**Kick-off: active tower heatsink for 4U and tower servers**

Our server customers are moving to 205 W processors in the narrow LGA 3647 socket, and chassis air alone will not cool them. They need an active CPU tower heatsink, with fins and a fan of its own, blowing front to rear. Plan for 30,000 a year at a factory cost of 28 US dollars.

**Cooling**
- Processor lid below 85 °C at 205 W with 35 °C inlet air.
- Exhaust no more than 15 K above inlet, because other parts sit downstream.
- Supply is the board's 4-wire PWM fan header: 12 V, 1 A at most.

**Room and mass**
- At most 125 mm long, 105 mm wide between the memory rows, and 150 mm high, including whatever holds the processor underneath.
- 900 g is the ceiling. The socket guide advises 600 g, so report against both.
- Servers ship with the cooler fitted. It must survive 20 g handling shocks.

**Socket interface, from its centre**
- Footprint 108 x 78 mm at the ends; it may be wider at the mid-side studs.
- M4 studs at (47, -34), (-47, 34) and (0, ±35) mm, tightened to 1.4 N m with a T30 driver. Sprung studs at mid-side pull 900 N in total.
- Guide posts of unlike size at (48, 33.5) and (-48, -33.5).
- Processor package 76 x 56.5 mm, lid 70 x 48 mm.

**Service**
- A fitter with only a T30 driver changes the fan without disturbing the processor.
- No fastener may come loose over the board.
- Processor, cooler and socket go together one way round only.
- A 12 mm test finger must not reach the blades from the front.

The maker is a thermal-hardware shop used to long runs on dedicated tools. Its moulds open straight, without slides, and each unit can pass its oven only once.

## Design

**What 205 W asks for**

The lid may rise 50 K above the inlet, so the whole path from lid to air has 50 / 205 = 0.24 K/W. Air takes up about 1.2 J per litre and kelvin. A 15 K rise therefore needs 205 / (1.2 x 15) = 11.4 l/s through the fins.

The mechanical loads are 450 N down on each mid-side nut, 1.4 N m on every nut, and shock. The fins, pipe legs and fan weigh about 0.5 kg together, so 20 g puts about 100 N on them.

**Getting heat up to the fins**

The simplest layout is upright fins on a plate. A 0.3 mm aluminium fin 112 mm tall, at a film coefficient of 40 W/m²K, works at about a quarter of its area, because its top stays cool. I lay the fins flat instead and bring the heat to them in U-shaped heat pipes. Most of each fin is then within 25 mm of a pipe.

Five 6 mm pipes carry 41 W each; four would carry 51 W. Their ten legs stand at y = ±27.5 mm and spread from 8.5 mm pitch at the processor to a 44 mm span in the fins. The bend radius is 12 mm. The 18 mm that pipe makers prefer would cut the straight run over the processor from 31 to 19 mm. I accept the tight bend and buy the pipes bent and tested.

**One 92 mm fan**

A 120 mm fan breaks the 105 mm width. An 80 mm fan has only three quarters of the frontal area. A 92 x 25 mm fan fits. A second one behind the fins would make the cooler about 130 mm long, over the 125 mm limit. The chosen unit gives 33 l/s in free air and takes 4.8 / 12 = 0.4 A.

The stack has 56 fins at 1.5 mm pitch, 84 mm high. Each fin has about 53 cm² a side, which makes 0.59 m² in all. Copper fins of this shape would weigh about 840 g by themselves, so they are aluminium.

The fan's lower edge is 8 mm below the lowest fin. A small folded baffle shuts that strip, or air would pass under the stack.

**A base with copper only under the lid**

A copper plate of the full footprint, 4.5 mm thick, would weigh 340 g and need long milling. The cost aim and the mass both rule it out. The base is die-cast A380 aluminium with a 70 x 50 mm copper slug soldered beneath. The slug weighs about 97 g and keeps 1.65 mm of copper under each pipe. A grooved slice of aluminium extrusion closes over the pipes.

The casting is 4.5 mm thick at its ends and 9.5 mm in the middle, with 2° of draft outside. It swells to 86 mm at the mid-side nuts.

**Keeping shock out of the pipes**

Soft copper legs should not be the stack's only footing. A channel of 1.2 mm aluminium sheet stands between base and lowest fin. It is staked on four cast pins and soldered at the top. Sideways its thin walls bend easily, so the pipe legs' share of the 100 N must still be worked out.

**Nuts held in collars**

Each M4 nut turns in a steel collar pressed into the base. Its tail is flared after it is fitted. Undone, the nut rises 4.9 mm until the flare meets a step in the collar. It also floats 0.2 mm sideways to find its stud. An acetal washer lies under its shoulder. The nut stops on the stud's own shoulder, so the socket's springs set the load and not the fitter's hand.

Recesses in the fins' sides let a long T30 blade down to the mid-side nuts. The tapered tail of the fins leaves 5.7 mm from the rear corner nut's axis.

**A fan that lifts off with one screw**

Screws into the stack have no thread to hold in 0.3 mm fins, and wire clips would pull on the fins' edges. I use a folded sheet holder that carries the fan. Its ten holes drop over the pipe tips, which locate it, and one captive M4 screw clamps it. The screw enters a brass post whose flange is level with the top of the stack, so the clamp force runs through holder and post and not the fins. A wave washer helps to keep it tight. Lifting the holder also opens the way to all four socket nuts.

The guard is six steel wire rings at 7 mm pitch, welded to two ribs.

**One way round**

A moulded PC-ABS carrier holds the processor and snaps under the base. Off-centre pegs match the package's notches, two pins at the fan's end match holes in the base, and bores of 5 and 4 mm take the unlike guide posts. All its barbs are formed by steel reaching through windows in the frame, so the mould needs no slides.

**Processes at 30,000 a year**

- Base: die-cast, with only the collar seats reamed.
- Slug: sawn from bar and grooved, then skimmed flat after soldering.
- Pipe cap: sawn from extrusion, so it has one section.
- Fins, support, baffle and holder: progressive dies. The folded sheet has bend radii of one thickness.
- Nuts, collars, post and screw: cold-headed.
- Carrier and thrust washers: injection moulded.
- Guard: wire rings and ribs, bent, resistance welded and then plated.
- Bought: heat pipes, fan with lead and plug, fan screws, wave washer and thermal paste.

The aluminium parts to be soldered are nickel plated so that solder wets them. Tin-bismuth paste melts low, which limits the steam pressure in the pipes during the single oven pass.

**Order of assembly**

1. Press the collars into the base and set the slug below.
2. Lay in the pipes, then the cap and support, and stake the pins.
3. Thread on the baffle and the fins, lay paste down the drop-shaped tips of the fin holes, and insert the post.
4. Pass the oven once, upright, then skim the slug.
5. Fit the plastic washers and nuts, and flare the nuts.
6. Build holder, fan and guard, lower them over the pipe tips and drive the top screw.
7. Print the paste. The fitter clips in the processor and carrier at the server.

**Check against the brief**

- Lid below 85 °C at 205 W: to be tested.
- Exhaust rise of 15 K: to be tested. The fan's free flow is nearly three times the need, but the fins' resistance decides.
- Fan supply: met, 12 V and 0.4 A of the 1 A allowed.
- Size: met, about 109 x 94 x 134.5 mm over guard, holder, screw head and carrier hooks, within 125 x 105 x 150 mm.
- Mass: 810 g meets the 900 g ceiling and misses the advised 600 g by 210 g. The buyer must say whether his boards can bear that.
- 20 g shock: to be tested.
- Footprint: met, 108 x 78 mm at the ends.
- Stud load: 450 N on the 20.7 mm² of washer squeezed between nut and collar is 22 MPa. Some creep is expected; the springs' travel should absorb it. To be tested.
- Nut torque of 1.4 N m: not shown. It thrusts about 1750 N onto the 7.4 mm² of the nut's thin tail, or 240 MPa, near the yield of soft C10C. The tail needs a thicker wall or harder steel, then a test.
- Fan change with a T30 only: open until the buyer agrees to stock the spare fan in its own holder; it is then one screw and 8.5 turns. Putting a bare fan in the old holder also needs a cross-head driver.
- No loose fasteners: the flared nuts and the captive screw serve it, but the collars hang on knurls that bite 0.01 to 0.05 mm. Their pull-out force must be worked out with the hole's tolerance.
- One way round: met between processor, carrier and base. The socket's posts and reliefs must be checked against its drawing.
- Test finger: met, the largest gap in the guard is 5.4 mm against 12 mm.
- Cost of 28 dollars: not costed. The die-cast base with copper only under the lid serves it.

Two more trade-offs stay open. The corner collars leave only 1.1 mm of casting outside their seats, so the press fit there must be tested. The 12 mm pipe bends need the pipe maker's agreement, and his rating against 41 W.

design.py (build123d, millimetres) builds the pieces and their assembly, and ends with product, the parts list, where each made piece names the folder of its shop programs. Its other words: bodies: what moves as one, the first standing still; joins: how the copies of a body hold; joints: a tree, each at 0 in the pose drawn; after: joints that move first; holds_by: the pair that keeps a setting, or hand, or load; stops: copies that meet at the end of a range; cables: drawn only; order: each copy with the way it comes from, and how far; show: about six seconds of the product at work; comes_out: pulls right out; prop: only held or worked on; part_of: the larger machine; yearly: how many are made in a year; spec: the ratings, loads, sizes and flows of such a product; tools: tool points with their payload; tolerances: datums, sizes and fits that matter, by piece.

FILE: design.py
"""Active 4U tower heat sink for a narrow LGA 3647 socket, 205 W. Heights count from the base's underside; the air runs toward -x."""

from math import acos, cos, degrees, radians, sin, tan

from build123d import *


# Base: LGA 3647 narrow, 108 x 78 over its ends; its sides swell round the middle nuts
base_x, base_y, end_t, base_t = 54, 39, 4.5, 9.5
waist_y, bulge_y, ramp_top, ramp_foot, cast_draft = 41, 43, 32, 37.5, 2
base_side = [(35.5, base_y, 2), (33, waist_y, 2), (13.5, waist_y, 5), (8.5, bulge_y, 5)]  # x, y, radius
notch_x, notch_y, notch_r, latch_seat_x, latch_seat_y = 44.5, 17, 3.5, 52.5, 29
well_x, well_y, bay_x, bay_y = 23.5, 30, 6, 40
rail_hollow, rail_spacing, rail_wall = (22, 5, 2), (40, 71), 3
corner_nuts, middle_nuts = [(47, -34), (-47, 34)], [(0, -35), (0, 35)]
nuts = corner_nuts + middle_nuts
guide_at, guide_hole = (48, 33.5), 7.6
collar_hole = 7.5
land_x, land_y = 20.5, 14  # two lands reach into the well and carry the support
stakes = [(x, y) for x in (-22.5, 22.5) for y in (-10, 10)]
stake_d, stake_hole, stake_head, stake_head_h = 2.4, 2.6, 3.4, 0.5
keys, key_d, key_h, key_room = [(49, -26), (49, 26)], 2, 3, 0.3  # at the fan's end only: the carrier goes on one way round

# Heat path
slug_l, slug_w, slug_top, slug_face, slug_room = 70, 50, 3.5, -0.2, 1
pip_r, pip_play, pip_x, pip_y = 1.3, 0.2, 29, 18  # eight pips in the pocket centre the slug
pips = [(u * x, v * y) for x, y in ((pip_x, slug_w / 2 + pip_play + pip_r), (slug_l / 2 + pip_play + pip_r, pip_y)) for u in (-1, 1) for v in (-1, 1)]
paste_t, solder_gap = 0.1, 0.05
pipe_d, pipe_y, pipe_z, pipe_bend, pipe_knee, tip_h = 6, 27.5, 4.5, 12, 28, 3
pipe_seat = pipe_d + 2 * solder_gap
groove_xs = [8.5 * i for i in range(-2, 3)]
pipe_xs = [-27, -17, -6, 6, 17]
pipe_holes = [(x, side * pipe_y) for x in pipe_xs for side in (-1, 1)]
cap_l, cap_w, opening_l = 40, 2 * (pipe_y - pipe_bend), 46

# Fin stack
fin_t, fin_pitch, fin_count, stack_top = 0.3, 1.5, 56, 122
stack_h = fin_count * fin_pitch  # over the top fin's flanges, on which the holder lies
stack_z = stack_top - stack_h
fin_y, shoulder_x, recess_x, seam_w, lock_w = 44.5, -36.5, 6, 7.5, 0.8
fin_front, fin_front_y = 23, 33
recess_foot, recess_y, recess_r = 4.7, 30.2, 5.1  # a 10 mm bit holder passes down to the middle nuts
feed_angle, feed_r = 35, 0.9
tail = [(-50, 20.5, 5), (shoulder_x, 38.5, 5)]
seam_xs = [shoulder_x, -recess_x - seam_w, recess_x]
post_x = -4
post_seat, post_l, post_bore, post_bore_l, post_mouth = 8, 14, 5.8, 7, 7.6
post_head, post_head_t = 11, fin_pitch - fin_t  # it sits on the top fin, level with the flanges

# Sheet pieces
sheet_t, bend_r = 1.2, 1.2
bend_out = bend_r + sheet_t
baffle_y, baffle_x, baffle_slot = 36, 11.5, pipe_d + 0.2
support_y, support_rear, support_front = 18.5, (-26.5, -36), (26.5, fin_front - sheet_t)  # x at the foot and at the top
support_lip, lip_end, lip_relief = 23, 9, 2
support_window = [(-21.5, 15.5, 1.5), (20, 15.5, 1.5), (16, 29, 5), (16, 32.5, 1.5), (-30.5, 32.5, 1.5), (-30.5, 29, 5)]
support_knee = 29

# Fan 92
fan_size, fan_depth, fan_holes, fan_hole_d, fan_flange = 92, 25, 82.5, 4.3, 4
fan_x, fan_z, fan_corner_r, throat_r, throat_wall, hub_r, hub_face, hub_label_r = 24.5, 76, 4.5, 44.3, 1.4, 17.5, 24.4, 11
blades, blade_z, blade_h, blade_twist, struts = 7, 6, 15.5, 44, 4
fan_bottom = fan_z - fan_size / 2
fan_corners = [(u * fan_holes / 2, v * fan_holes / 2) for u in (-1, 1) for v in (-1, 1)]
fan_screw_d, fan_screw_l, fan_head_r, fan_head_h = 4.8, 8, 4, 1.5
plug_size, plug_pitch, plug_at = (10.7, 12.7, 4.8), 2.54, (8, 62, 0)

# Fan holder
holder_y, holder_top, tip_hole, ear_hole = 47, stack_top + sheet_t, 6.7, 5.1
tongue_x, tongue_y, fold_z = 24.3, 43.5, (41, 110)
ear_r = ear_hole / 2 + 1.5 * sheet_t  # metal round each fan screw
ear_y, ear_in = fan_holes / 2 + ear_r, fan_holes / 2 - ear_r
leg_front = 22.5  # set back so that a punch passes between leg and ear
leg_edge = [(shoulder_x, 116, 1), (9, 100, 12), (9, 70, 30), (17, fan_bottom, 1), (leg_front, fan_bottom, 0.5)]
ear_edge = [(ear_y, ear_y, 4), (ear_in, ear_y, 4), (ear_in, 36, 5), (41.5, 24, 5)]  # y, and height from the fan's axis
flange_edge = [(y, fan_z - h, r) for y, h, r in ear_edge] + [(y, fan_z + h, r) for y, h, r in ear_edge[::-1]]
label_l, label_w, label_r, label_x, film_t = 17, 15, 1, 11, 0.1

# Guard
ring_wire, ring_radii = 1.6, [8 + 7 * i for i in range(6)]
rib_wire, rib_rise, rib_apex_r, rib_kink_r, rib_slope, rib_run, eye_r, eye_angle = 1.8, 4, 6, 2.7, 50, 44.5, 3.6, 280

# Fasteners: M4 x 0.7, driven by T30
thread, pitch = 4, 0.7
t30 = [(r * cos(radians(30 * i)), r * sin(radians(30 * i)), tip) for i, (r, tip) in enumerate([(3.3, 0.46), (1.85, 1.1)] * 6)]
nut_d, nut_h, nut_mouth, nut_socket = 8, 6.2, 1.2, 4.2
shank_d, shank_l, flare_d, flare_l, flare_stock, tail_bore, nut_float = 5.2, 8.5, 6, 1.5, 0.13, 4.2, 7 * pitch
collar_d, collar_h, washer_d, washer_t = 9, 3.5, 8, 1
collar_spigot, collar_depth, washer_bore = collar_hole - 0.06, 4, shank_d + 0.2
knurl_d, knurl_l, knurl_band = collar_hole + 0.05, 1.5, 0.04  # only these crests bite, which spares the base's thin corners
collar_bore, collar_room = shank_d + 0.4, flare_d + 0.4  # the nut floats sideways to find its stud
head_d, head_h, head_socket = 10.4, 3.2, 2
neck_d, neck_l, screw_l, screw_turns, point_d, point_l = 3, 9, 15, 8.5, 2, 1.2
wave_d, wave_bore, wave_t = 9, 4.3, 0.5  # DIN 137 M4, pressed flat: it locks the top screw against the fan's shaking

# Carrier, and the LGA 3647 package that it holds
frame_t, frame_y, frame_notch_x, frame_notch_y = 1.5, 38.5, 47.5, 15
gap_y, gap_w, gap_depth = 34, 4, 2.2  # the outer prong's slot opens to the frame's end
arm_t, barb, root_r, flare, mould_draft, play, end_play = 0.9, 0.5, 0.3, 0.8, 0.6, 0.1, 0.3
prong_h, prong_w, prong_barb, prong_angles, latch_w, latch_nose = 11, 3.8, 0.4, (20, 165), 4, 2
latch_y, grip = latch_seat_y + 1 + latch_w / 2, end_t + end_play
# Each catch stands on a bar that a slot frees from the frame. The bar twists and takes most of the snap's travel: the arms strain about 1%, their roots under 2%
slot_w, latch_slot_y, prong_slots = 1.2, (24.5, 37.3), [(-45, 100), (130, 100)]  # from, to; first angle, sweep
stud_room = 6.5  # the bolster plate's M4 studs rise through the frame into the nuts
guide_bores = (5, 4)  # unlike, as the socket's guide posts are: the carrier goes on the socket one way round
package, lid, lid_step = (76, 56.5, 1.6), (70, 48, 4.2), (74, 50, 2.2)
notch_xs, peg_d, peg_play = (-20, 28), 2, 0.15  # the package's notches lie off centre: it clips in one way round
pin_1, pin_1_size = (-37, -34.5), 2
hook_w, hook_nose = 8, 1.4  # one at the middle of each short end, where the socket's wall is open
rib_x, rib_y, rib_reach, rib_t, seat_gap = 41, 26.5, 33, 1.2, 0.2
pry_y, pry_w, pry_depth = 10, 6.5, 2.8  # a screwdriver turned here, between base and lid step, parts the paste
lid_z = slug_face - paste_t
package_z = lid_z - lid[2] - package[2]
seat_z = lid_z - lid[2] + seat_gap
floor_z = package_z - play - hook_nose

BELOW, ABOVE = (Align.CENTER, Align.CENTER, Align.MAX), (Align.CENTER, Align.CENTER, Align.MIN)


def outline(corners):
    """A face from corners (u, v) or (u, v, radius)."""
    with BuildSketch() as sketch:
        Polygon(*[c[:2] for c in corners], align=None)
        for u, v, r in (c for c in corners if len(c) > 2 and c[2]):
            fillet(sketch.vertices().sort_by_distance((u, v, 0))[0], r)
    face = sketch.face()
    return face if face.normal_at().Z > 0 else -face


def both_sides(half):
    """The corners of one side, and their mirror image in v."""
    return half + [(u, -v, *r) for u, v, *r in half[::-1]]


def prism(plane, corners, thickness=sheet_t):
    with BuildPart() as plate:
        with BuildSketch(plane):
            add(outline(corners))
        extrude(amount=thickness)
    return plate.part


def fold(plane, centre, start, length):
    """A right-angled bend in sheet, from the angle start about centre."""
    with BuildPart() as bend:
        with BuildSketch(plane):
            with BuildLine():
                CenterArc(centre, bend_r + sheet_t / 2, start, 90)
            trace(line_width=sheet_t)
        extrude(amount=length)
    return bend.part


def turned(profile):
    """A round body about z from corners (radius, z)."""
    with BuildPart() as body:
        with BuildSketch(Plane.XZ):
            add(outline(profile))
        revolve(axis=Axis.Z)
    return body.part


def base_coring():
    """What is cored from below: the slug's pocket, the side rails' hollows, and the holes for guide posts and keys."""
    with BuildPart() as coring:
        with BuildSketch(Plane.XY.offset(slug_top)):
            RectangleRounded(slug_l + 2 * slug_room, slug_w + 2 * slug_room, 1)
        extrude(amount=-slug_top, taper=-2 * cast_draft)
        with BuildSketch(Plane.XY.offset(base_t - rail_wall)):
            with GridLocations(*rail_spacing, 2, 2):
                RectangleRounded(*rail_hollow)
        extrude(amount=rail_wall - base_t, taper=-2 * cast_draft)
        fillet(coring.edges().filter_by_position(Axis.Z, slug_top, slug_top), 0.5)
        fillet(coring.edges().group_by(Axis.Z)[-1], 1)
        with Locations(*pips):
            Cone(pip_r - 0.25, pip_r, slug_top, align=ABOVE, mode=Mode.SUBTRACT)
        with Locations(guide_at, (-guide_at[0], -guide_at[1])):
            Cone(guide_hole / 2 + 0.3, guide_hole / 2, end_t, align=ABOVE)
        with Locations(*keys):
            Cone(key_d / 2 + 2 * key_room, key_d / 2 + key_room, key_h + key_room, align=ABOVE)
    return coring.part


def make_base(reamed=True, staked=True):
    notch = both_sides([(base_x, -notch_y, notch_r), (notch_x, -notch_y, notch_r)])
    latch_seat = [(latch_seat_x, -base_y, 1.5), (latch_seat_x, -latch_seat_y, 0.5), (base_x, -latch_seat_y, 0.8)]
    half = latch_seat + notch + [(base_x, base_y, 1)] + base_side + [(-x, y, r) for x, y, r in base_side[::-1]]
    well = [(well_x, well_y, 3), (bay_x, well_y, 1), (bay_x, bay_y, 2), (-bay_x, bay_y, 2), (-bay_x, well_y, 1), (-well_x, well_y, 3)]
    with BuildPart() as base:
        with BuildSketch():
            add(outline(half + [(-x, -y, r) for x, y, r in half]))
        extrude(amount=base_t, taper=cast_draft)
        with BuildSketch(Plane.XZ):
            add(outline([(ramp_top, base_t), (ramp_foot, end_t, 4), (base_x + 1, end_t), (base_x + 1, base_t)]))
            mirror(about=Plane.YZ)
        extrude(amount=bulge_y, both=True, mode=Mode.SUBTRACT)
        with BuildSketch(Plane.XY.offset(end_t)):
            add(outline(both_sides(well)))
        extrude(amount=base_t - end_t, taper=-2 * cast_draft, mode=Mode.SUBTRACT)
        fillet(base.faces().filter_by(Plane.XY).sort_by_distance((0, 0, end_t))[0].edges(), 0.5)
        with BuildSketch(Plane.XY.offset(slug_top)):
            RectangleRounded(opening_l, slug_w + 0.8, 2)
        extrude(amount=end_t - slug_top, taper=-2 * cast_draft, mode=Mode.SUBTRACT)
        with BuildSketch(Plane.XY.offset(slug_top)):
            with GridLocations(land_x + ramp_top, 0, 2, 1):
                RectangleRounded(ramp_top - land_x, 2 * land_y, 1.5)
        extrude(amount=base_t - slug_top, taper=2 * cast_draft)
        with Locations(*[(x, y, base_t) for x, y in stakes]):
            Cylinder(stake_d / 2, sheet_t + (0 if staked else stake_head_h * (stake_head / stake_d) ** 2), align=ABOVE)
            if staked:
                with Locations((0, 0, sheet_t)):
                    Cylinder(stake_head / 2, stake_head_h, align=ABOVE)
        add(base_coring(), mode=Mode.SUBTRACT)
        if reamed:
            with Locations(*nuts):
                Hole(collar_hole / 2)
    return base.part


def make_slug():
    with BuildPart() as slug:
        with Locations((0, 0, slug_face)):
            Box(slug_l, slug_w, slug_top - slug_face, align=ABOVE)
        with Locations(*[(x, 0, pipe_z) for x in groove_xs]):
            Cylinder(pipe_seat / 2, slug_w, rotation=(90, 0, 0), mode=Mode.SUBTRACT)
    return slug.part


def cap_section():
    r = pipe_seat / 2
    groove = [(-r, slug_top, 0.4), (-r, pipe_z + r, r - 0.01), (r, pipe_z + r, r - 0.01), (r, slug_top, 0.4)]
    grooves = [(x + u, z, tip) for x in groove_xs for u, z, tip in groove]
    return [(-cap_l / 2, pipe_z + r, 0.4), *grooves[2:-2], (cap_l / 2, pipe_z + r, 0.4), (cap_l / 2, base_t, 0.4), (-cap_l / 2, base_t, 0.4)]


def make_pipe_cap():
    return prism(Plane.XZ.offset(-cap_w / 2), cap_section(), cap_w)


def make_heat_pipe(i):
    """A U whose legs lean from the groove to their holes in the fins. The domed and the pinched end change sides from pipe to pipe."""
    x, y, r, neck = pipe_xs[i], pipe_y * (-1) ** i, pipe_d / 2, stack_top - 2
    leg = [(x, neck), *[(x, pipe_knee)] * (x != groove_xs[i]), (groove_xs[i], pipe_z)]
    with BuildPart() as pipe:
        with BuildLine() as path:
            FilletPolyline(*[(u, y, z) for u, z in leg], *[(u, -y, z) for u, z in leg[::-1]], radius=pipe_bend)
        with BuildSketch(Plane((x, y, neck))):
            Circle(r)
        sweep(path=path.wire())
        top = holder_top + tip_h
        with Locations((x, y)):
            add(turned([(0, neck), (r, neck), (r, top, r - 0.1), (0, top)]))
        with Locations((x, -y)):
            add(turned([(0, neck), (r, neck), (1.6, holder_top), (1.6, top, 1.5), (0, top)]))
    return pipe.part


def fin_outline():
    recess = [(-recess_x, fin_y), (-recess_foot, recess_y, recess_r), (recess_foot, recess_y, recess_r), (recess_x, fin_y)]
    return both_sides([*tail, (shoulder_x, fin_y), *recess, (recess_x + seam_w, fin_y), (fin_front, fin_front_y, 3)])


def fin_flanges():  # each lock is two flanges with a plain opening between them
    """Spans along x of the folded edges."""
    return [(x + start, x + start + (seam_w - lock_w) / 2) for x in seam_xs for start in (0, (seam_w + lock_w) / 2)]


def fed_hole(d, tip_r=feed_r):
    """A drop-shaped hole. Its tip, to the rear, is the channel down which a needle lays solder paste once the pipe is in."""
    r, angle = d / 2, radians(feed_angle)
    x, y = -r * sin(angle), r * cos(angle)
    with BuildSketch() as hole:
        with BuildLine():
            ThreePointArc((x, -y), (r, 0), (x, y))
            FilletPolyline((x, y), (-r / sin(angle), 0), (x, -y), radius=tip_r)
        make_face()
    return hole.face()


def make_fin_stack():
    collar, pipe_hole, post_hole = fed_hole(pipe_seat + 2 * fin_t, feed_r + fin_t), fed_hole(pipe_seat), fed_hole(post_seat)
    plate = outline(fin_outline())
    with BuildPart() as stack:
        with BuildSketch():
            with Locations(*pipe_holes):
                add(collar)
            for a, b in fin_flanges():
                with Locations(*[((a + b) / 2, side * (fin_y - fin_t / 2)) for side in (-1, 1)]):
                    Rectangle(b - a, fin_t)
        extrude(amount=stack_h)
        extrude([Pos(0, 0, i * fin_pitch) * plate for i in range(fin_count)], amount=fin_t)
        with BuildSketch():
            with Locations(*pipe_holes):
                add(pipe_hole)
            with Locations((post_x, 0)):
                add(post_hole)
        extrude(amount=stack_h, mode=Mode.SUBTRACT)
    return stack.part


def support_crest():
    """The wall's top edge ahead of the lip: a relief, then the baffle's seat."""
    high, seat, x = stack_z - bend_out, stack_z - sheet_t, lip_end + lip_relief
    return [(lip_end, high), (x, high), (x, seat, 0.6), (support_front[1], seat, bend_r)]


def make_support():
    low, high, inner = base_t + bend_out, stack_z - bend_out, support_y - bend_out
    (rear_low, rear_high), (front_low, front_high) = support_rear, support_front
    wall = [(rear_low, low), (rear_high, support_knee, 5), (rear_high, high), *support_crest(), (front_high, support_knee, 5), (front_low, low)]
    lip = [(rear_high, support_y + bend_r), (rear_high, support_lip, 1), (lip_end, support_lip, 1), (lip_end, support_y + bend_r)]
    with BuildPart() as support:
        add(prism(Plane.XY.offset(base_t), [(rear_low, 0), (rear_low, inner), (front_low, inner), (front_low, 0)]))
        add(fold(Plane.YZ.offset(rear_low), (inner, low), -90, front_low - rear_low))
        add(prism(Plane.XZ.offset(-support_y), wall))
        add(prism(Plane.XZ.offset(-support_y), support_window), mode=Mode.SUBTRACT)
        add(fold(Plane.YZ.offset(rear_high), (support_y + bend_r, high), 90, lip_end - rear_high))
        add(prism(Plane.XY.offset(stack_z - sheet_t), lip))
        mirror(about=Plane.XZ)
        with Locations(*stakes):
            Hole(stake_hole / 2)
    return support.part


def make_baffle():
    """Shuts the fan's lowest strip, which would blow under the fins. It is threaded on the front pipe, and lies between support and lowest fin."""
    x, z = fin_front - bend_out, stack_z - bend_out
    with BuildPart() as baffle:
        add(prism(Plane.YZ.offset(fin_front - sheet_t), [(-baffle_y, fan_bottom), (baffle_y, fan_bottom), (baffle_y, z), (-baffle_y, z)]))
        add(fold(Plane.XZ.offset(-baffle_y), (x, z), 0, 2 * baffle_y))
        add(prism(Plane.XY.offset(stack_z - sheet_t), [(baffle_x, -baffle_y), (x, -baffle_y), (x, baffle_y), (baffle_x, baffle_y)]))
        with BuildSketch(Plane.XY.offset(z)):
            with Locations((fin_front, -pipe_y), (fin_front, pipe_y)):
                SlotCenterToCenter(2 * (fin_front - pipe_xs[-1]), baffle_slot)
        extrude(amount=bend_out, mode=Mode.SUBTRACT)
    return baffle.part


def post_profile(bore=thread):
    """Two funnels lead the top screw to the thread."""
    r, c, funnel = post_seat / 2 - solder_gap, 0.4, (post_mouth - post_bore) / 2
    outside = [(r - c, -post_l), (r, c - post_l), (r, -post_head_t), (post_head / 2, -post_head_t), (post_head / 2, 0)]
    inside = [(post_mouth / 2, 0), (post_bore / 2, -funnel), (post_bore / 2, (post_bore - thread) / 2 - post_bore_l), (bore / 2, (bore - thread) / 2 - post_bore_l)]
    return [(bore / 2, -post_l), *outside, *inside]


def make_post():
    return turned(post_profile())


def make_holder():
    y, z, x = holder_y - bend_out, holder_top - bend_out, fan_x - bend_out
    top = [(tail[0][0], 0), *tail, (shoulder_x, y), (leg_front, y), (leg_front, tongue_y), (tongue_x, tongue_y), (tongue_x, 0)]
    leg = [(shoulder_x, z), *leg_edge, (leg_front, fold_z[0]), (x, fold_z[0]), (x, fold_z[1]), (leg_front, fold_z[1]), (leg_front, z)]
    flange = [(y, fold_z[0]), (ear_y, fold_z[0]), *flange_edge, (ear_y, fold_z[1]), (y, fold_z[1])]
    with BuildPart() as holder:
        add(prism(Plane.XY.offset(stack_top), top))
        add(fold(Plane.YZ.offset(shoulder_x), (y, z), 0, leg_front - shoulder_x))
        add(prism(Plane.XZ.offset(-holder_y), leg))
        add(fold(Plane.XY.offset(fold_z[0]), (x, y), 0, fold_z[1] - fold_z[0]))
        add(prism(Plane.YZ.offset(fan_x - sheet_t), flange))
        mirror(about=Plane.XZ)
        with BuildSketch(Plane.YZ.offset(fan_x)):
            with Locations(*[(u, fan_z + v) for u, v in fan_corners]):
                Circle(ear_hole / 2)
        extrude(amount=-sheet_t, mode=Mode.SUBTRACT)
        with Locations(*pipe_holes):
            Hole(tip_hole / 2)
        with Locations((post_x, 0, stack_top)):  # a tapped collar keeps the top screw captive
            Cylinder((thread + sheet_t) / 2, sheet_t, align=BELOW)
            Hole(thread / 2)
    return holder.part


def screw_head():
    r = head_d / 2
    return [(r - 0.4, 0), (r, 0.4), (r, head_h - 1.4), (r - 1.4, head_h), (0, head_h)]


def make_top_screw():
    r, n = thread / 2, neck_d / 2
    with BuildPart() as screw:
        add(turned([(0, -screw_l), (point_d / 2, -screw_l), (r, point_l - screw_l), (r, -neck_l), (n, -neck_l), (n, 0), *screw_head()]))
        add(prism(Plane.XY.offset(head_h - head_socket), t30, head_socket), mode=Mode.SUBTRACT)
    return screw.part


def nut_head():
    r = nut_d / 2
    return [(shank_d / 2, 0), (r - 0.2, 0), (r, 0.2), (r, nut_h), (r - 0.4, nut_h), (2.9, nut_h - nut_mouth), (0, nut_h - nut_mouth)]


def make_nut(flared=True):
    """M4, for a stud of the LGA 3647 bolster plate. Its tail is flared inside the collar, and stops on the stud's shoulder."""
    spread, stretch = ((flare_d - shank_d) / 2, 0) if flared else (0, flare_stock)
    end, root = -shank_l - stretch, flare_l - shank_l
    with BuildPart() as nut:
        add(turned([(0, root), (tail_bore / 2, root), (tail_bore / 2 + spread, end), (shank_d / 2 + spread, end), (shank_d / 2, root), *nut_head()]))
        add(prism(Plane.XY.offset(nut_h - nut_socket), t30, nut_socket), mode=Mode.SUBTRACT)
        Hole(thread / 2)
    return nut.part


def collar_profile():
    """The nut's flare meets the step in the bore after nut_float. The shoulder bears the load. The spigot slips in up to a short straight knurl, which is drawn smooth over its crests"""
    r, s = collar_d / 2, collar_spigot / 2
    step = collar_h + washer_t - shank_l + flare_l * (flare_d - collar_bore) / (flare_d - shank_d) + nut_float
    outside = [(s - 0.1, -collar_depth), (s, 0.3 - collar_depth), (s, -knurl_l - 0.2), (knurl_d / 2, -knurl_l), (knurl_d / 2, 0), (r, 0), (r, collar_h - 0.3), (r - 0.3, collar_h)]
    return [(collar_room / 2, -collar_depth), *outside, (collar_bore / 2, collar_h), (collar_bore / 2, step), (collar_room / 2, step)]


def make_collar():
    return turned(collar_profile())


def make_washer(d=washer_d, bore=washer_bore, t=washer_t):
    with BuildPart() as washer:
        Cylinder(d / 2, t, align=ABOVE)
        Hole(bore / 2)
    return washer.part

def catch(face, reach, nose, width):
    """A snap arm that rises from z = 0 with its barb toward +x, over an edge at x = face, z = reach. Its root is filleted, and flares at both sides."""
    lean, top, front, w, foot = reach * sin(radians(mould_draft)), reach + nose, face - play, width / 2, root_r + 0.1
    back = front - arm_t - lean
    profile = [(back - foot, -1), (front - lean, -1), (front - lean, 0), (front, reach), (face + barb, reach), (face + barb, reach + 0.2),
               (front - 0.1, top), (back + 2 * lean, top), (back, 0, root_r), (back - foot, 0)]
    side = [(z, y, *r) for y, z, *r in both_sides([(-1, w + flare + 0.1), (0, w + flare + 0.1), (0, w, flare), (top, w - 2 * lean)])]
    with BuildPart() as arm:
        add(prism(Plane.XZ.offset(-width), profile, 2 * width))
        add(prism(Plane.YZ.offset(back - 1), side, 3), mode=Mode.INTERSECT)
    return arm.part


def catch_window(face, reach, width):
    """The room from behind the frame up to a barb, through which the mould forms it."""
    with BuildPart() as window:
        with BuildSketch(Plane.XY.offset(reach)):
            with Locations((face - play + slot_w / 2, 0)):
                Rectangle(slot_w, width)
        extrude(amount=-reach - frame_t, taper=-mould_draft)
    return window.part


def prong(window=False):
    """One of the catches that stand round a guide post and pass through the base: round outside, and flat inside so that it bends."""
    r, w = guide_hole / 2 - play, prong_w / 2
    lean = (grip + frame_t) * sin(radians(mould_draft))
    with BuildPart() as part:
        if window:
            add(turned([(r - lean, -frame_t), (r + 0.9 + lean, -frame_t), (r + 0.9, grip), (r, grip)]))
            side = [(-w - lean, -frame_t), (w + lean, -frame_t), (w, grip), (-w, grip)]
        else:
            add(turned([(0, 0), (r, 0), (r, grip), (0, grip)]))
            with Locations((play + prong_barb, 0)):
                add(turned([(0, grip), (r, grip), (r - 0.02, grip + 1.5), (r - 0.6, prong_h), (0, prong_h)]))
            add(prism(Plane.XZ.offset(-r), [(0, 0), (r - arm_t - lean, 0), (r - arm_t + lean, prong_h), (0, prong_h)], 2 * r), mode=Mode.SUBTRACT)
            side = [(-w, 0), (w, 0), (w - 0.1, prong_h - 3), (0.7, prong_h), (-0.7, prong_h), (0.1 - w, prong_h - 3)]
        add(prism(Plane.YZ, side, guide_hole), mode=Mode.INTERSECT)
    return part.part


half_turns = [Rot(0, 0, a) for a in (0, 180)]
prong_places = [turn * Pos(guide_at) * Rot(0, 0, a) for turn in half_turns for a in prong_angles]
latch_places = [turn * Pos(0, latch_y) for turn in half_turns]
hook_places = [turn * Pos(0, 0, -frame_t) * Rot(180, 0, 0) for turn in half_turns]
latch_face, hook_face, hook_reach = -latch_seat_x, -package[0] / 2, play - frame_t - package_z


def carrier_windows():
    """The steel that reaches under the barbs: from below for prongs and latches, from above for the processor's hooks and the screwdriver's slot."""
    below = [p * prong(window=True) for p in prong_places] + [p * catch_window(latch_face, grip, latch_w) for p in latch_places]
    pry = Pos(-frame_notch_x - 1, pry_y - pry_w / 2, -pry_depth) * Solid.make_box(frame_notch_x + 1 - slug_l / 2, pry_w, pry_depth)
    return below, [p * catch_window(hook_face, hook_reach, hook_w) for p in hook_places] + [pry]


def carrier_frame():
    end = [(base_x, frame_y, 1), (base_x, frame_notch_y, 1.5), (frame_notch_x, frame_notch_y, 1.5)]
    with BuildSketch() as frame:
        add(outline(both_sides([(-x, y, r) for x, y, r in end[::-1]] + end)))
        RectangleRounded(slug_l + 1, slug_w + 1, 0.5, mode=Mode.SUBTRACT)
        for turn, bore in zip(half_turns, guide_bores):
            with Locations(turn * Pos(guide_at)):
                Circle(bore / 2, mode=Mode.SUBTRACT)
                for start, sweep in prong_slots:
                    SlotArc(Edge.make_circle(guide_hole / 2 - play + 0.5, start_angle=start, end_angle=start + sweep), 1, mode=Mode.SUBTRACT)
            with Locations(turn * Pos(base_x, gap_y)):
                Rectangle(2 * gap_depth, gap_w, mode=Mode.SUBTRACT)
            with Locations(turn * Pos(latch_face - play + slot_w / 2, sum(latch_slot_y) / 2)):
                SlotOverall(latch_slot_y[1] - latch_slot_y[0], slot_w, rotation=90, mode=Mode.SUBTRACT)
            with Locations(turn * Pos(hook_face - play + slot_w / 2, 0)):
                SlotOverall(hook_w + 3, slot_w, rotation=90, mode=Mode.SUBTRACT)
        with Locations(*corner_nuts):
            Circle(stud_room / 2, mode=Mode.SUBTRACT)
        with Locations(*[(x, frame_y * y / abs(y)) for x, y in middle_nuts]):
            SlotCenterToCenter(2 * (frame_y - middle_nuts[1][1]), stud_room, rotation=90, mode=Mode.SUBTRACT)
        with Locations(pin_1):
            RegularPolygon(pin_1_size, 3, mode=Mode.SUBTRACT)
    return frame.sketch


def pin(d, h):
    r = d / 2
    return turned([(0, 0), (r + h * tan(radians(mould_draft)), 0), (r, h - 0.5), (r - 0.4, h), (0, h)])


def make_carrier():
    with BuildPart() as carrier:
        extrude(carrier_frame(), amount=-frame_t)
        with BuildSketch(Plane.XY.offset(-frame_t)) as ribs:  # ribs; the long ones are the package's seat
            with GridLocations(0, 2 * rib_y, 1, 2):
                Rectangle(2 * rib_x, rib_t)
            with GridLocations(2 * rib_x, 0, 2, 1):
                Rectangle(rib_t, 2 * rib_reach)
            with Locations((-rib_x - 1, pry_y)):  # a trough bridges the screwdriver's slot
                Rectangle(pry_w, pry_w + 2 * rib_t)
            fillet(ribs.vertices(), 0.5)
        extrude(amount=seat_z + frame_t, taper=mould_draft)
        fillet([edge for edge in carrier.edges() if ribs.sketch.distance_to(edge @ 0.5) < 0.01], root_r)
        with Locations(*[Pos(x, side * (package[1] - peg_d) / 2, -frame_t) * Rot(180, 0, 0) for x in notch_xs for side in (-1, 1)]):
            add(pin(peg_d, -frame_t - package_z - play))
        with Locations(*keys):
            add(pin(key_d, key_h))
        with Locations(*prong_places):
            add(prong())
        with Locations(*latch_places):
            add(catch(latch_face, grip, latch_nose, latch_w))
        with Locations(*hook_places):
            add(catch(hook_face, hook_reach, hook_nose, hook_w))
        for windows in carrier_windows():
            add(windows, mode=Mode.SUBTRACT)
    return carrier.part


def make_processor():
    with BuildPart() as chip:
        Box(*lid, align=BELOW)
        with Locations((0, 0, -lid[2])):
            Box(*lid_step, align=ABOVE)
        with BuildSketch(Plane.XY.offset(-lid[2])) as substrate:
            Rectangle(*package[:2])
            chamfer(substrate.vertices().sort_by_distance(pin_1)[0], pin_1_size)
            with Locations(*[(x, side * package[1] / 2) for x in notch_xs for side in (-1, 1)]):
                SlotCenterToCenter(peg_d, peg_d + 2 * peg_play, rotation=90, mode=Mode.SUBTRACT)
        extrude(amount=-package[2])
    return chip.part


def make_paste():
    with BuildPart() as paste:
        Box(lid[0] - 2, lid[1] - 2, paste_t, align=ABOVE)
    return paste.part


def make_label():
    with BuildPart() as label:
        with BuildSketch():
            RectangleRounded(label_l, label_w, label_r)
        extrude(amount=film_t)
    return label.part


def make_fan_frame():
    """The fan's fixed part, along z from its outlet face."""
    def throat(r, start, across):
        with BuildPart() as flared:
            add(turned([(0, start), (r + 4, start), (r, start + 6), (r, fan_depth - start - 6), (r + 4, fan_depth - start), (0, fan_depth - start)]))
            Box(across, across, fan_depth, align=ABOVE, mode=Mode.INTERSECT)
        return flared.part

    with BuildPart() as frame:
        add(throat(throat_r + throat_wall, fan_flange / 2, fan_size))
        with PolarLocations(throat_r + 2, 4, 45):
            Box(3, 1.2, fan_depth, align=ABOVE)
        with BuildSketch(Plane.XY, Plane.XY.offset(fan_depth - fan_flange)):
            RectangleRounded(fan_size, fan_size, fan_corner_r)
        extrude(amount=fan_flange)
        add(throat(throat_r, 0, fan_size - 2.4), mode=Mode.SUBTRACT)
        with Locations(*fan_corners):
            Hole(fan_hole_d / 2)
        with BuildSketch():  # motor plate and struts
            Circle(hub_r)
            with PolarLocations(throat_r / 2 + 3, struts, 45):
                Rectangle(throat_r + 6, 3)
        extrude(amount=3)
        Cylinder(hub_r - 2.1, hub_face - 2.1, align=ABOVE)  # motor
    return frame.part


def make_fan_rotor():
    with BuildSketch(Plane.XY.offset(blade_z)) as blade:
        with BuildLine():
            ThreePointArc((hub_r - 1, 0), (30, 0.5), (throat_r - 1.8, 6))
        trace(line_width=2.4)
    with BuildPart() as rotor:
        add(turned([(hub_r - 2, 4), (hub_r, 4), (hub_r, hub_face, 2), (0, hub_face), (0, hub_face - 2), (hub_r - 2, hub_face - 2)]))
        with PolarLocations(0, blades):
            add(Solid.extrude_linear_with_rotation(blade.sketch.face(), (0, 0, blade_z), (0, 0, blade_h), blade_twist))
    return rotor.part


def make_hub_label():
    with BuildPart() as label:
        Cylinder(hub_label_r, film_t, align=ABOVE)
    return label.part


def make_fan_screw():
    r = fan_screw_d / 2
    with BuildPart() as screw:
        add(turned([(0, -fan_screw_l), (r - 0.6, -fan_screw_l), (r, 1 - fan_screw_l), (r, 0), (fan_head_r, 0), (fan_head_r, 0.5), (r, fan_head_h, 2), (0, fan_head_h)]))
        with BuildSketch(Plane.XY.offset(fan_head_h)):
            Rectangle(4, 0.9)
            Rectangle(0.9, 4)
        extrude(amount=-fan_head_h, mode=Mode.SUBTRACT)
    return screw.part


def make_guard_ring(radius):
    with BuildPart() as ring:
        Torus(radius, ring_wire / 2)
    return ring.part


def rib_bends():
    """From one eye over the apex to the other: (feed, turn about the wire, bend, radius)."""
    slope, neck = radians(rib_slope), acos(rib_kink_r / (rib_kink_r + eye_r))
    ramp = (rib_rise - 2 * rib_kink_r * (1 - cos(slope))) / sin(slope)
    jog = 2 * rib_kink_r * sin(slope) + ramp * cos(slope)
    flat = fan_holes / 2 ** 0.5 - rib_run - jog - (rib_kink_r + eye_r) * sin(neck)
    arm = rib_run - rib_apex_r
    return [(0, 0, eye_angle, eye_r), (0, 180, degrees(neck), rib_kink_r), (flat, -90, rib_slope, rib_kink_r), (ramp, 180, rib_slope, rib_kink_r),
            (arm, 90, 90, rib_apex_r), (arm, -90, rib_slope, rib_kink_r), (ramp, 180, rib_slope, rib_kink_r), (flat, 90, degrees(neck), rib_kink_r), (0, 180, eye_angle, eye_r)]


def rib_start():
    """The wire's first end, its heading, and the side that it first bends to."""
    heading = Vector(1, 0).rotate(Axis.Z, -45 + rib_bends()[1][2] - eye_angle)
    toward = heading.rotate(Axis.Z, 90)
    return Vector(-fan_holes / 2, fan_holes / 2) - toward * eye_r, heading, toward


def make_guard_rib():
    at, heading, toward = rib_start()
    with BuildPart() as rib:
        with BuildSketch(Plane(at, z_dir=heading)):
            Circle(rib_wire / 2)
        with BuildLine() as path:
            for feed, turn, angle, radius in rib_bends():
                if feed:
                    at = Line(at, at + heading * feed) @ 1
                toward = toward.rotate(Axis((0, 0, 0), heading), turn)
                about, centre = Axis((0, 0, 0), heading.cross(toward)), at + toward * radius
                at = ThreePointArc(*[centre - toward.rotate(about, a) * radius for a in (0, angle / 2, angle)]) @ 1
                heading, toward = heading.rotate(about, angle), toward.rotate(about, angle)
        sweep(path=path.wire())
    return rib.part


def make_plug():
    """4-wire PWM fan plug, 2.54 pitch; its wires enter at y = 0."""
    _, length, height = plug_size
    with BuildPart() as plug:
        Box(*plug_size, align=(Align.CENTER, Align.MIN, Align.MIN))
        with Locations(*[(k * plug_pitch, length - 4, height) for k in (-1.5, 0.5)]):  # keys
            Box(0.9, 8, 1, align=ABOVE)
        with Locations((0, length, height / 2)), GridLocations(plug_pitch, 0, 4, 1):
            Box(1.2, length, 1.2, mode=Mode.SUBTRACT)
    return plug.part


sink = Pos(0, 0, -floor_z)
fan = sink * Plane.YZ.offset(fan_x).location * Pos(0, fan_z)
eye_z = fan_depth + rib_wire / 2
ring_z = eye_z + rib_rise - (rib_wire + ring_wire) / 2 + 0.03

if __name__ == "__main__":
    collar, washer, nut, rib, fan_screw = make_collar(), make_washer(), make_nut(), make_guard_rib(), make_fan_screw()
    rings = [fan * Pos(0, 0, ring_z) * make_guard_ring(r) for r in ring_radii]
    assembly = Compound(children=[
        sink * make_base(),  # Base-1
        sink * make_slug(),  # Slug-1
        sink * make_pipe_cap(),  # Pipe cap-1
        sink * make_heat_pipe(0),  # Heat pipe A-1
        sink * make_heat_pipe(1),  # Heat pipe B-1
        sink * make_heat_pipe(2),  # Heat pipe C-1
        sink * make_heat_pipe(3),  # Heat pipe D-1
        sink * make_heat_pipe(4),  # Heat pipe E-1
        sink * make_support(),  # Support-1
        sink * make_baffle(),  # Baffle-1
        sink * Pos(0, 0, stack_z) * make_fin_stack(),  # Fin stack-1
        sink * Pos(post_x, 0, stack_top) * make_post(),  # Post-1
        *[sink * Pos(x, y, end_t) * collar for x, y in nuts],  # Collar
        *[sink * Pos(x, y, end_t + collar_h) * washer for x, y in nuts],  # Washer
        *[sink * Pos(x, y, end_t + collar_h + washer_t) * nut for x, y in nuts],  # Nut
        sink * make_holder(),  # Holder-1
        sink * Pos(post_x, 0, holder_top) * make_washer(wave_d, wave_bore, wave_t),  # Wave washer-1
        sink * Pos(post_x, 0, holder_top + wave_t) * make_top_screw(),  # Captive screw-1
        sink * Pos(label_x, 0, holder_top) * make_label(),  # Label-1
        fan * make_fan_frame(),  # Fan frame-1
        fan * make_fan_rotor(),  # Fan rotor-1
        fan * Pos(0, 0, hub_face) * make_hub_label(),  # Hub label-1
        *[fan * Pos(u, v, -sheet_t) * Rot(180, 0, 0) * fan_screw for u, v in fan_corners],  # Fan screw
        *[fan * turn * Pos(0, 0, eye_z) * rib for turn in half_turns],  # Guard rib
        rings[0],  # Guard ring A-1
        rings[1],  # Guard ring B-1
        rings[2],  # Guard ring C-1
        rings[3],  # Guard ring D-1
        rings[4],  # Guard ring E-1
        rings[5],  # Guard ring F-1
        *[fan * Pos(u, v, fan_depth + rib_wire) * fan_screw for u, v in fan_corners],  # Guard screw
        Pos(plug_at) * make_plug(),  # Plug-1
        sink * make_carrier(),  # Carrier-1
        sink * Pos(0, 0, lid_z) * make_paste(),  # Paste-1
        sink * Pos(0, 0, lid_z) * make_processor(),  # Processor-1
    ])


def point(x, y, z):
    return [x, y, z - floor_z]


def copies(name, count):
    return [f"{name}-{i + 1}" for i in range(count)]


def made(name, material, finish, **more):
    return {name: {"folder": name.lower().replace(" ", "_"), "material": material, "finish": finish, **more}}


def m4(start, end, male=False):
    return [{"male": male, "d": thread, "pitch": pitch, "from": start, "to": end}]


def lead_wire(i, colour):
    """Pole i of the fan's lead, tucked in a loop under the fan."""
    s = i - 1.5
    return {"d": 1.3, "finish": f"{colour} plastic", "through": [
        ["holder", point(fan_x + 2, -6 - 1.4 * s, fan_bottom), [0, 0, -1]],
        ["holder", point(38, 6 - 1.4 * s, 12), [1, 0.3, -0.6]],
        ["holder", point(42 + 1.4 * s, 12, 8), [0, 1, 0]],
        ["holder", point(32 + s, 24 + s, 13), [-1, 1, 0]],
        ["holder", point(26 + s, 48 + s, 13), [-1, 1.4, -0.2]],
        ["holder", [plug_at[0] + plug_pitch * s, plug_at[1], plug_size[2] / 2], [0, 1, 0]]]}


UP, DOWN, FRONT, REAR = [0, 0, 1], [0, 0, -1], [1, 0, 0], [-1, 0, 0]
pipes, guard_rings = [f"Heat pipe {c}-1" for c in "ABCDE"], [f"Guard ring {c}-1" for c in "ABCDEF"]
ribs, fan_screws, guard_screws = copies("Guard rib", 2), copies("Fan screw", 4), copies("Guard screw", 4)
fan_unit = {"bought": "fan 92 x 25 12 V 4.8 W 70 CFM 90 Pa, 3800 rpm, PWM, ball bearings", "material": "PBT-GF30", "finish": "black plastic"}
tapping = {"bought": "self-tapping fan screw 4.8 x 8, cross recess", "material": "steel", "finish": "blackened steel", "grams": 1.4,
           "threads": [{"male": True, "d": fan_screw_d, "pitch": -1.6, "from": [0, 0, 0], "to": [0, 0, -fan_screw_l]}]}
nut_turns = 360 * nut_float / pitch
steel = "cold-heading steel C10C"

product = {
    "name": "4U active CPU tower heat sink",
    "yearly": 30000,
    "part_of": "server",
    "pieces": {
        **made("Base", "aluminium A380", "nickel", set=True),
        **made("Slug", "copper", "copper"),
        **made("Pipe cap", "aluminium 6063-T6", "nickel"),
        **made("Support", "aluminium 5052-H32", "nickel"),
        **made("Baffle", "aluminium 5052-H32", "nickel"),
        **made("Fin stack", "aluminium 1050-H14", "nickel"),
        **made("Post", "brass C260", "nickel", threads=m4([0, 0, -post_bore_l], [0, 0, -post_l])),
        **made("Collar", steel, "nickel"),
        **made("Washer", "acetal (POM)", "white plastic"),
        **made("Nut", steel, "nickel", set=True, threads=m4([0, 0, flare_l - shank_l], [0, 0, nut_h - nut_socket])),
        **made("Holder", "aluminium 5052-H32", "aluminium", threads=m4([post_x, 0, holder_top], [post_x, 0, stack_top - sheet_t])),
        **made("Captive screw", "bolt steel 23MnB4", "nickel", threads=m4([0, 0, -neck_l], [0, 0, -screw_l], male=True)),
        **made("Label", "PET", "#d8dde6 plastic"),
        **made("Carrier", "PC-ABS V0", "black plastic"),
        # The guard is bright-drawn low-carbon wire under nickel and chrome
        **made("Guard rib", "mild steel S235", "chrome"),
        **{k: v for ring in guard_rings for k, v in made(ring[:-2], "mild steel S235", "chrome").items()},
        # Each pipe is ordered to its own length, 288 to 292
        **{pipe[:-2]: {"bought": f"heat pipe 6 x 290, sintered wick, U bend {pipe[-3]}", "material": "copper", "finish": "nickel", "grams": 28} for pipe in pipes},
        "Fan frame": {**fan_unit, "grams": 70},
        "Fan rotor": {**fan_unit, "grams": 40},
        "Hub label": {"bought": "foil label 22, supplied on the fan", "material": "PET", "finish": "#c8d0d8 plastic", "grams": 0.1},
        "Wave washer": {"bought": "DIN137 M4"},
        "Fan screw": tapping,
        "Guard screw": tapping,
        "Plug": {"bought": "4-pin PWM fan plug 2.54, supplied on the fan's lead", "material": "PA6", "finish": "white plastic", "grams": 1},
        "Paste": {"bought": "thermal paste 5 W/mK", "material": "silicone", "finish": "grey plastic", "grams": 0.8},  # a filled grease
        "Processor": {"bought": "processor LGA 3647 205 W", "material": "copper", "finish": "nickel", "grams": 112, "prop": True},
    },
    "bodies": {
        "sink": ["Base-1"],
        "holder": ["Holder-1", "Wave washer-1", "Label-1", "Fan frame-1", "Plug-1", *fan_screws, *ribs, *guard_rings, *guard_screws],
        "rotor": ["Fan rotor-1", "Hub label-1"],
        "screw": ["Captive screw-1"],
        **{f"nut {i}": [f"Nut-{i}"] for i in range(1, 5)},
    },
    "joins": [
        # Tin-bismuth paste, reflowed in one pass with the sink upright on its slug; the aluminium pieces that it joins are nickel plated so that it wets
        *[[pipe, other, "solder"] for pipe in pipes for other in ("Slug-1", "Pipe cap-1", "Fin stack-1")],
        *[[a, b, "solder"] for a, b in [("Slug-1", "Base-1"), ("Pipe cap-1", "Slug-1"), ("Support-1", "Pipe cap-1"),
                                        ("Fin stack-1", "Support-1"), ("Baffle-1", "Fin stack-1"), ("Post-1", "Fin stack-1")]],
        *[[collar, "Base-1", "press"] for collar in copies("Collar", 4)],
        ["Base-1", "Support-1", "stake"],
        # Resistance welds at the wires' crossings; each ring's own ends are butt-welded too
        *[[ring, rib, "weld"] for ring in guard_rings for rib in ribs],
        ["Carrier-1", "Base-1", "snap"], ["Processor-1", "Carrier-1", "snap"],
        ["Paste-1", "Slug-1", "glue"], ["Paste-1", "Processor-1", "rests"],  # the paste only clings and never sets
        ["Label-1", "Holder-1", "glue"], ["Hub label-1", "Fan rotor-1", "glue"],
    ],
    "joints": [
        {"name": "fan", "type": "hinge", "on": "holder", "moves": "rotor", "at": point(fan_x, 0, fan_z), "axis": FRONT},
        # With its plug pulled, the holder comes off with the fan
        {"name": "lift", "type": "slide", "on": "sink", "moves": "holder", "at": point(post_x, 0, stack_top), "axis": UP, "range": [0, 100],
         "comes_out": True, "holds_by": "hand", "after": {"top screw": 360 * screw_turns}},
        # Out of the post, the top screw stays captive in the holder and is lifted with it; only its thread in the post is a joint
        {"name": "top screw", "type": "screw", "on": "sink", "comes_out": True, "moves": "screw", "at": point(post_x, 0, holder_top), "axis": UP, "pitch": pitch, "range": [0, 360 * screw_turns]},
        # Off the board a nut spins and slides freely; on its stud it advances one pitch a turn
        *[{"name": f"nut {i}", "type": "turn-slide", "on": "sink", "moves": f"nut {i}", "at": point(x, y, end_t), "axis": UP, "range": [0, nut_float]}
          for i, (x, y) in enumerate(nuts, 1)],
    ],
    "stops": [{"joint": f"nut {i}.slide", "at": at, "between": [f"Nut-{i}", f"{other}-{i}"]} for i in range(1, 5) for at, other in ((0, "Washer"), (nut_float, "Collar"))],
    # The knurl alone keeps collar and nut in the base, so its crests are gauged
    "tolerances": {"Collar": {"features": [{"at": [knurl_d / 2, 0, -knurl_l / 2], "size": [-knurl_band, 0]}]}},
    # Ground, 12 V, speed signal, PWM
    "cables": [lead_wire(i, colour) for i, colour in enumerate(["black", "red", "yellow", "blue"])],
    "order": [
        {"put": ["Base-1"]},
        {"put": copies("Collar", 4), "from": UP, "travel": 15},
        {"put": ["Slug-1"], "from": DOWN, "travel": 10},
        *[{"put": [pipe], "from": UP, "travel": 130} for pipe in pipes],
        *[{"put": [copy], "from": UP, "travel": 130} for copy in ("Pipe cap-1", "Support-1", "Baffle-1")],
        {"put": ["Fin stack-1"], "from": UP, "travel": 95},
        # Paste is laid down the tips of the fins' holes, 160 mm3 a leg
        {"put": ["Post-1"], "from": UP, "travel": 20},
        # The sink is reflowed and its slug skimmed before any plastic goes on
        {"put": copies("Washer", 4), "from": UP, "travel": 125},
        *[{"put": [nut], "path": [[0, 0, 10], [0, y, 0]]} for nut, (_, y) in zip(copies("Nut", 4), nuts)],
        {"group": "guard", "steps": [{"put": guard_rings}, {"put": ribs, "from": FRONT, "travel": 10}]},
        {"group": "fan holder", "steps": [
            {"put": ["Holder-1"]},
            *[{"put": [copy], "from": UP, "travel": 20} for copy in ("Wave washer-1", "Captive screw-1")],
            {"put": ["Label-1"], "from": UP, "travel": 10},
            {"put": ["Fan frame-1", "Fan rotor-1"], "from": FRONT, "travel": 20},
            {"put": ["Hub label-1"], "from": FRONT, "travel": 10},  # label and plug come on the fan
            {"put": ["Plug-1"], "from": [0, 1, 0], "travel": 20},
            {"put": fan_screws, "from": REAR, "travel": 85},
            {"put": ["@guard"], "from": FRONT, "travel": 15},
            {"put": guard_screws, "from": FRONT, "travel": 15}]},
        {"put": ["@fan holder"], "from": UP, "travel": 100},
        {"put": ["Paste-1"], "from": DOWN, "travel": 10},
        # The fitter clips processor and carrier on, at the server
        {"group": "package", "steps": [{"put": ["Carrier-1"]}, {"put": ["Processor-1"], "from": DOWN, "travel": 15}]},
        {"put": ["@package"], "from": DOWN, "travel": 20},
    ],

    "show": [
        {"move": {"fan": 1440}, "seconds": 3, "steady": True},
        {"move": {"top screw": 360 * screw_turns}, "seconds": 0.5},
        {"move": {"lift": 60}, "seconds": 0.7},
        {"move": {f"nut {i}.{how}": to for i in range(1, 5) for how, to in (("slide", nut_float), ("turn", nut_turns))}, "seconds": 0.5},
        {"move": {f"nut {i}.{how}": 0 for i in range(1, 5) for how in ("slide", "turn")}, "seconds": 0.5},
        {"move": {"lift": 0}, "seconds": 0.7},
        {"move": {"top screw": 0}, "seconds": 0.5},
    ],
    "spec": {
        "volts": 12, "watts": 4.8, "grams": 810,
        "mates": [["Fan frame-1", "fan 92"], ["Holder-1", "fan 92 seat"], ["Nut-1", "M4"], ["Base-1", "LGA 3647 narrow"]],
        "air": {"in": FRONT, "watts": 205, "rise": 15, "inlet": 35},
        # The holder comes off first and bares the nuts; the sink is then lifted by its fins
        "swap": {"pull": UP, "grip": "Holder-1", "tools": True, "undo": ["Captive screw-1", *copies("Nut", 4)]},
        # The socket's springs pull on the middle nuts; the corner nuts take a knock
        "loads": [{"on": nut, "newtons": 450 if at in middle_nuts else 225, "way": DOWN} for nut, at in zip(copies("Nut", 4), nuts)],
    },
}
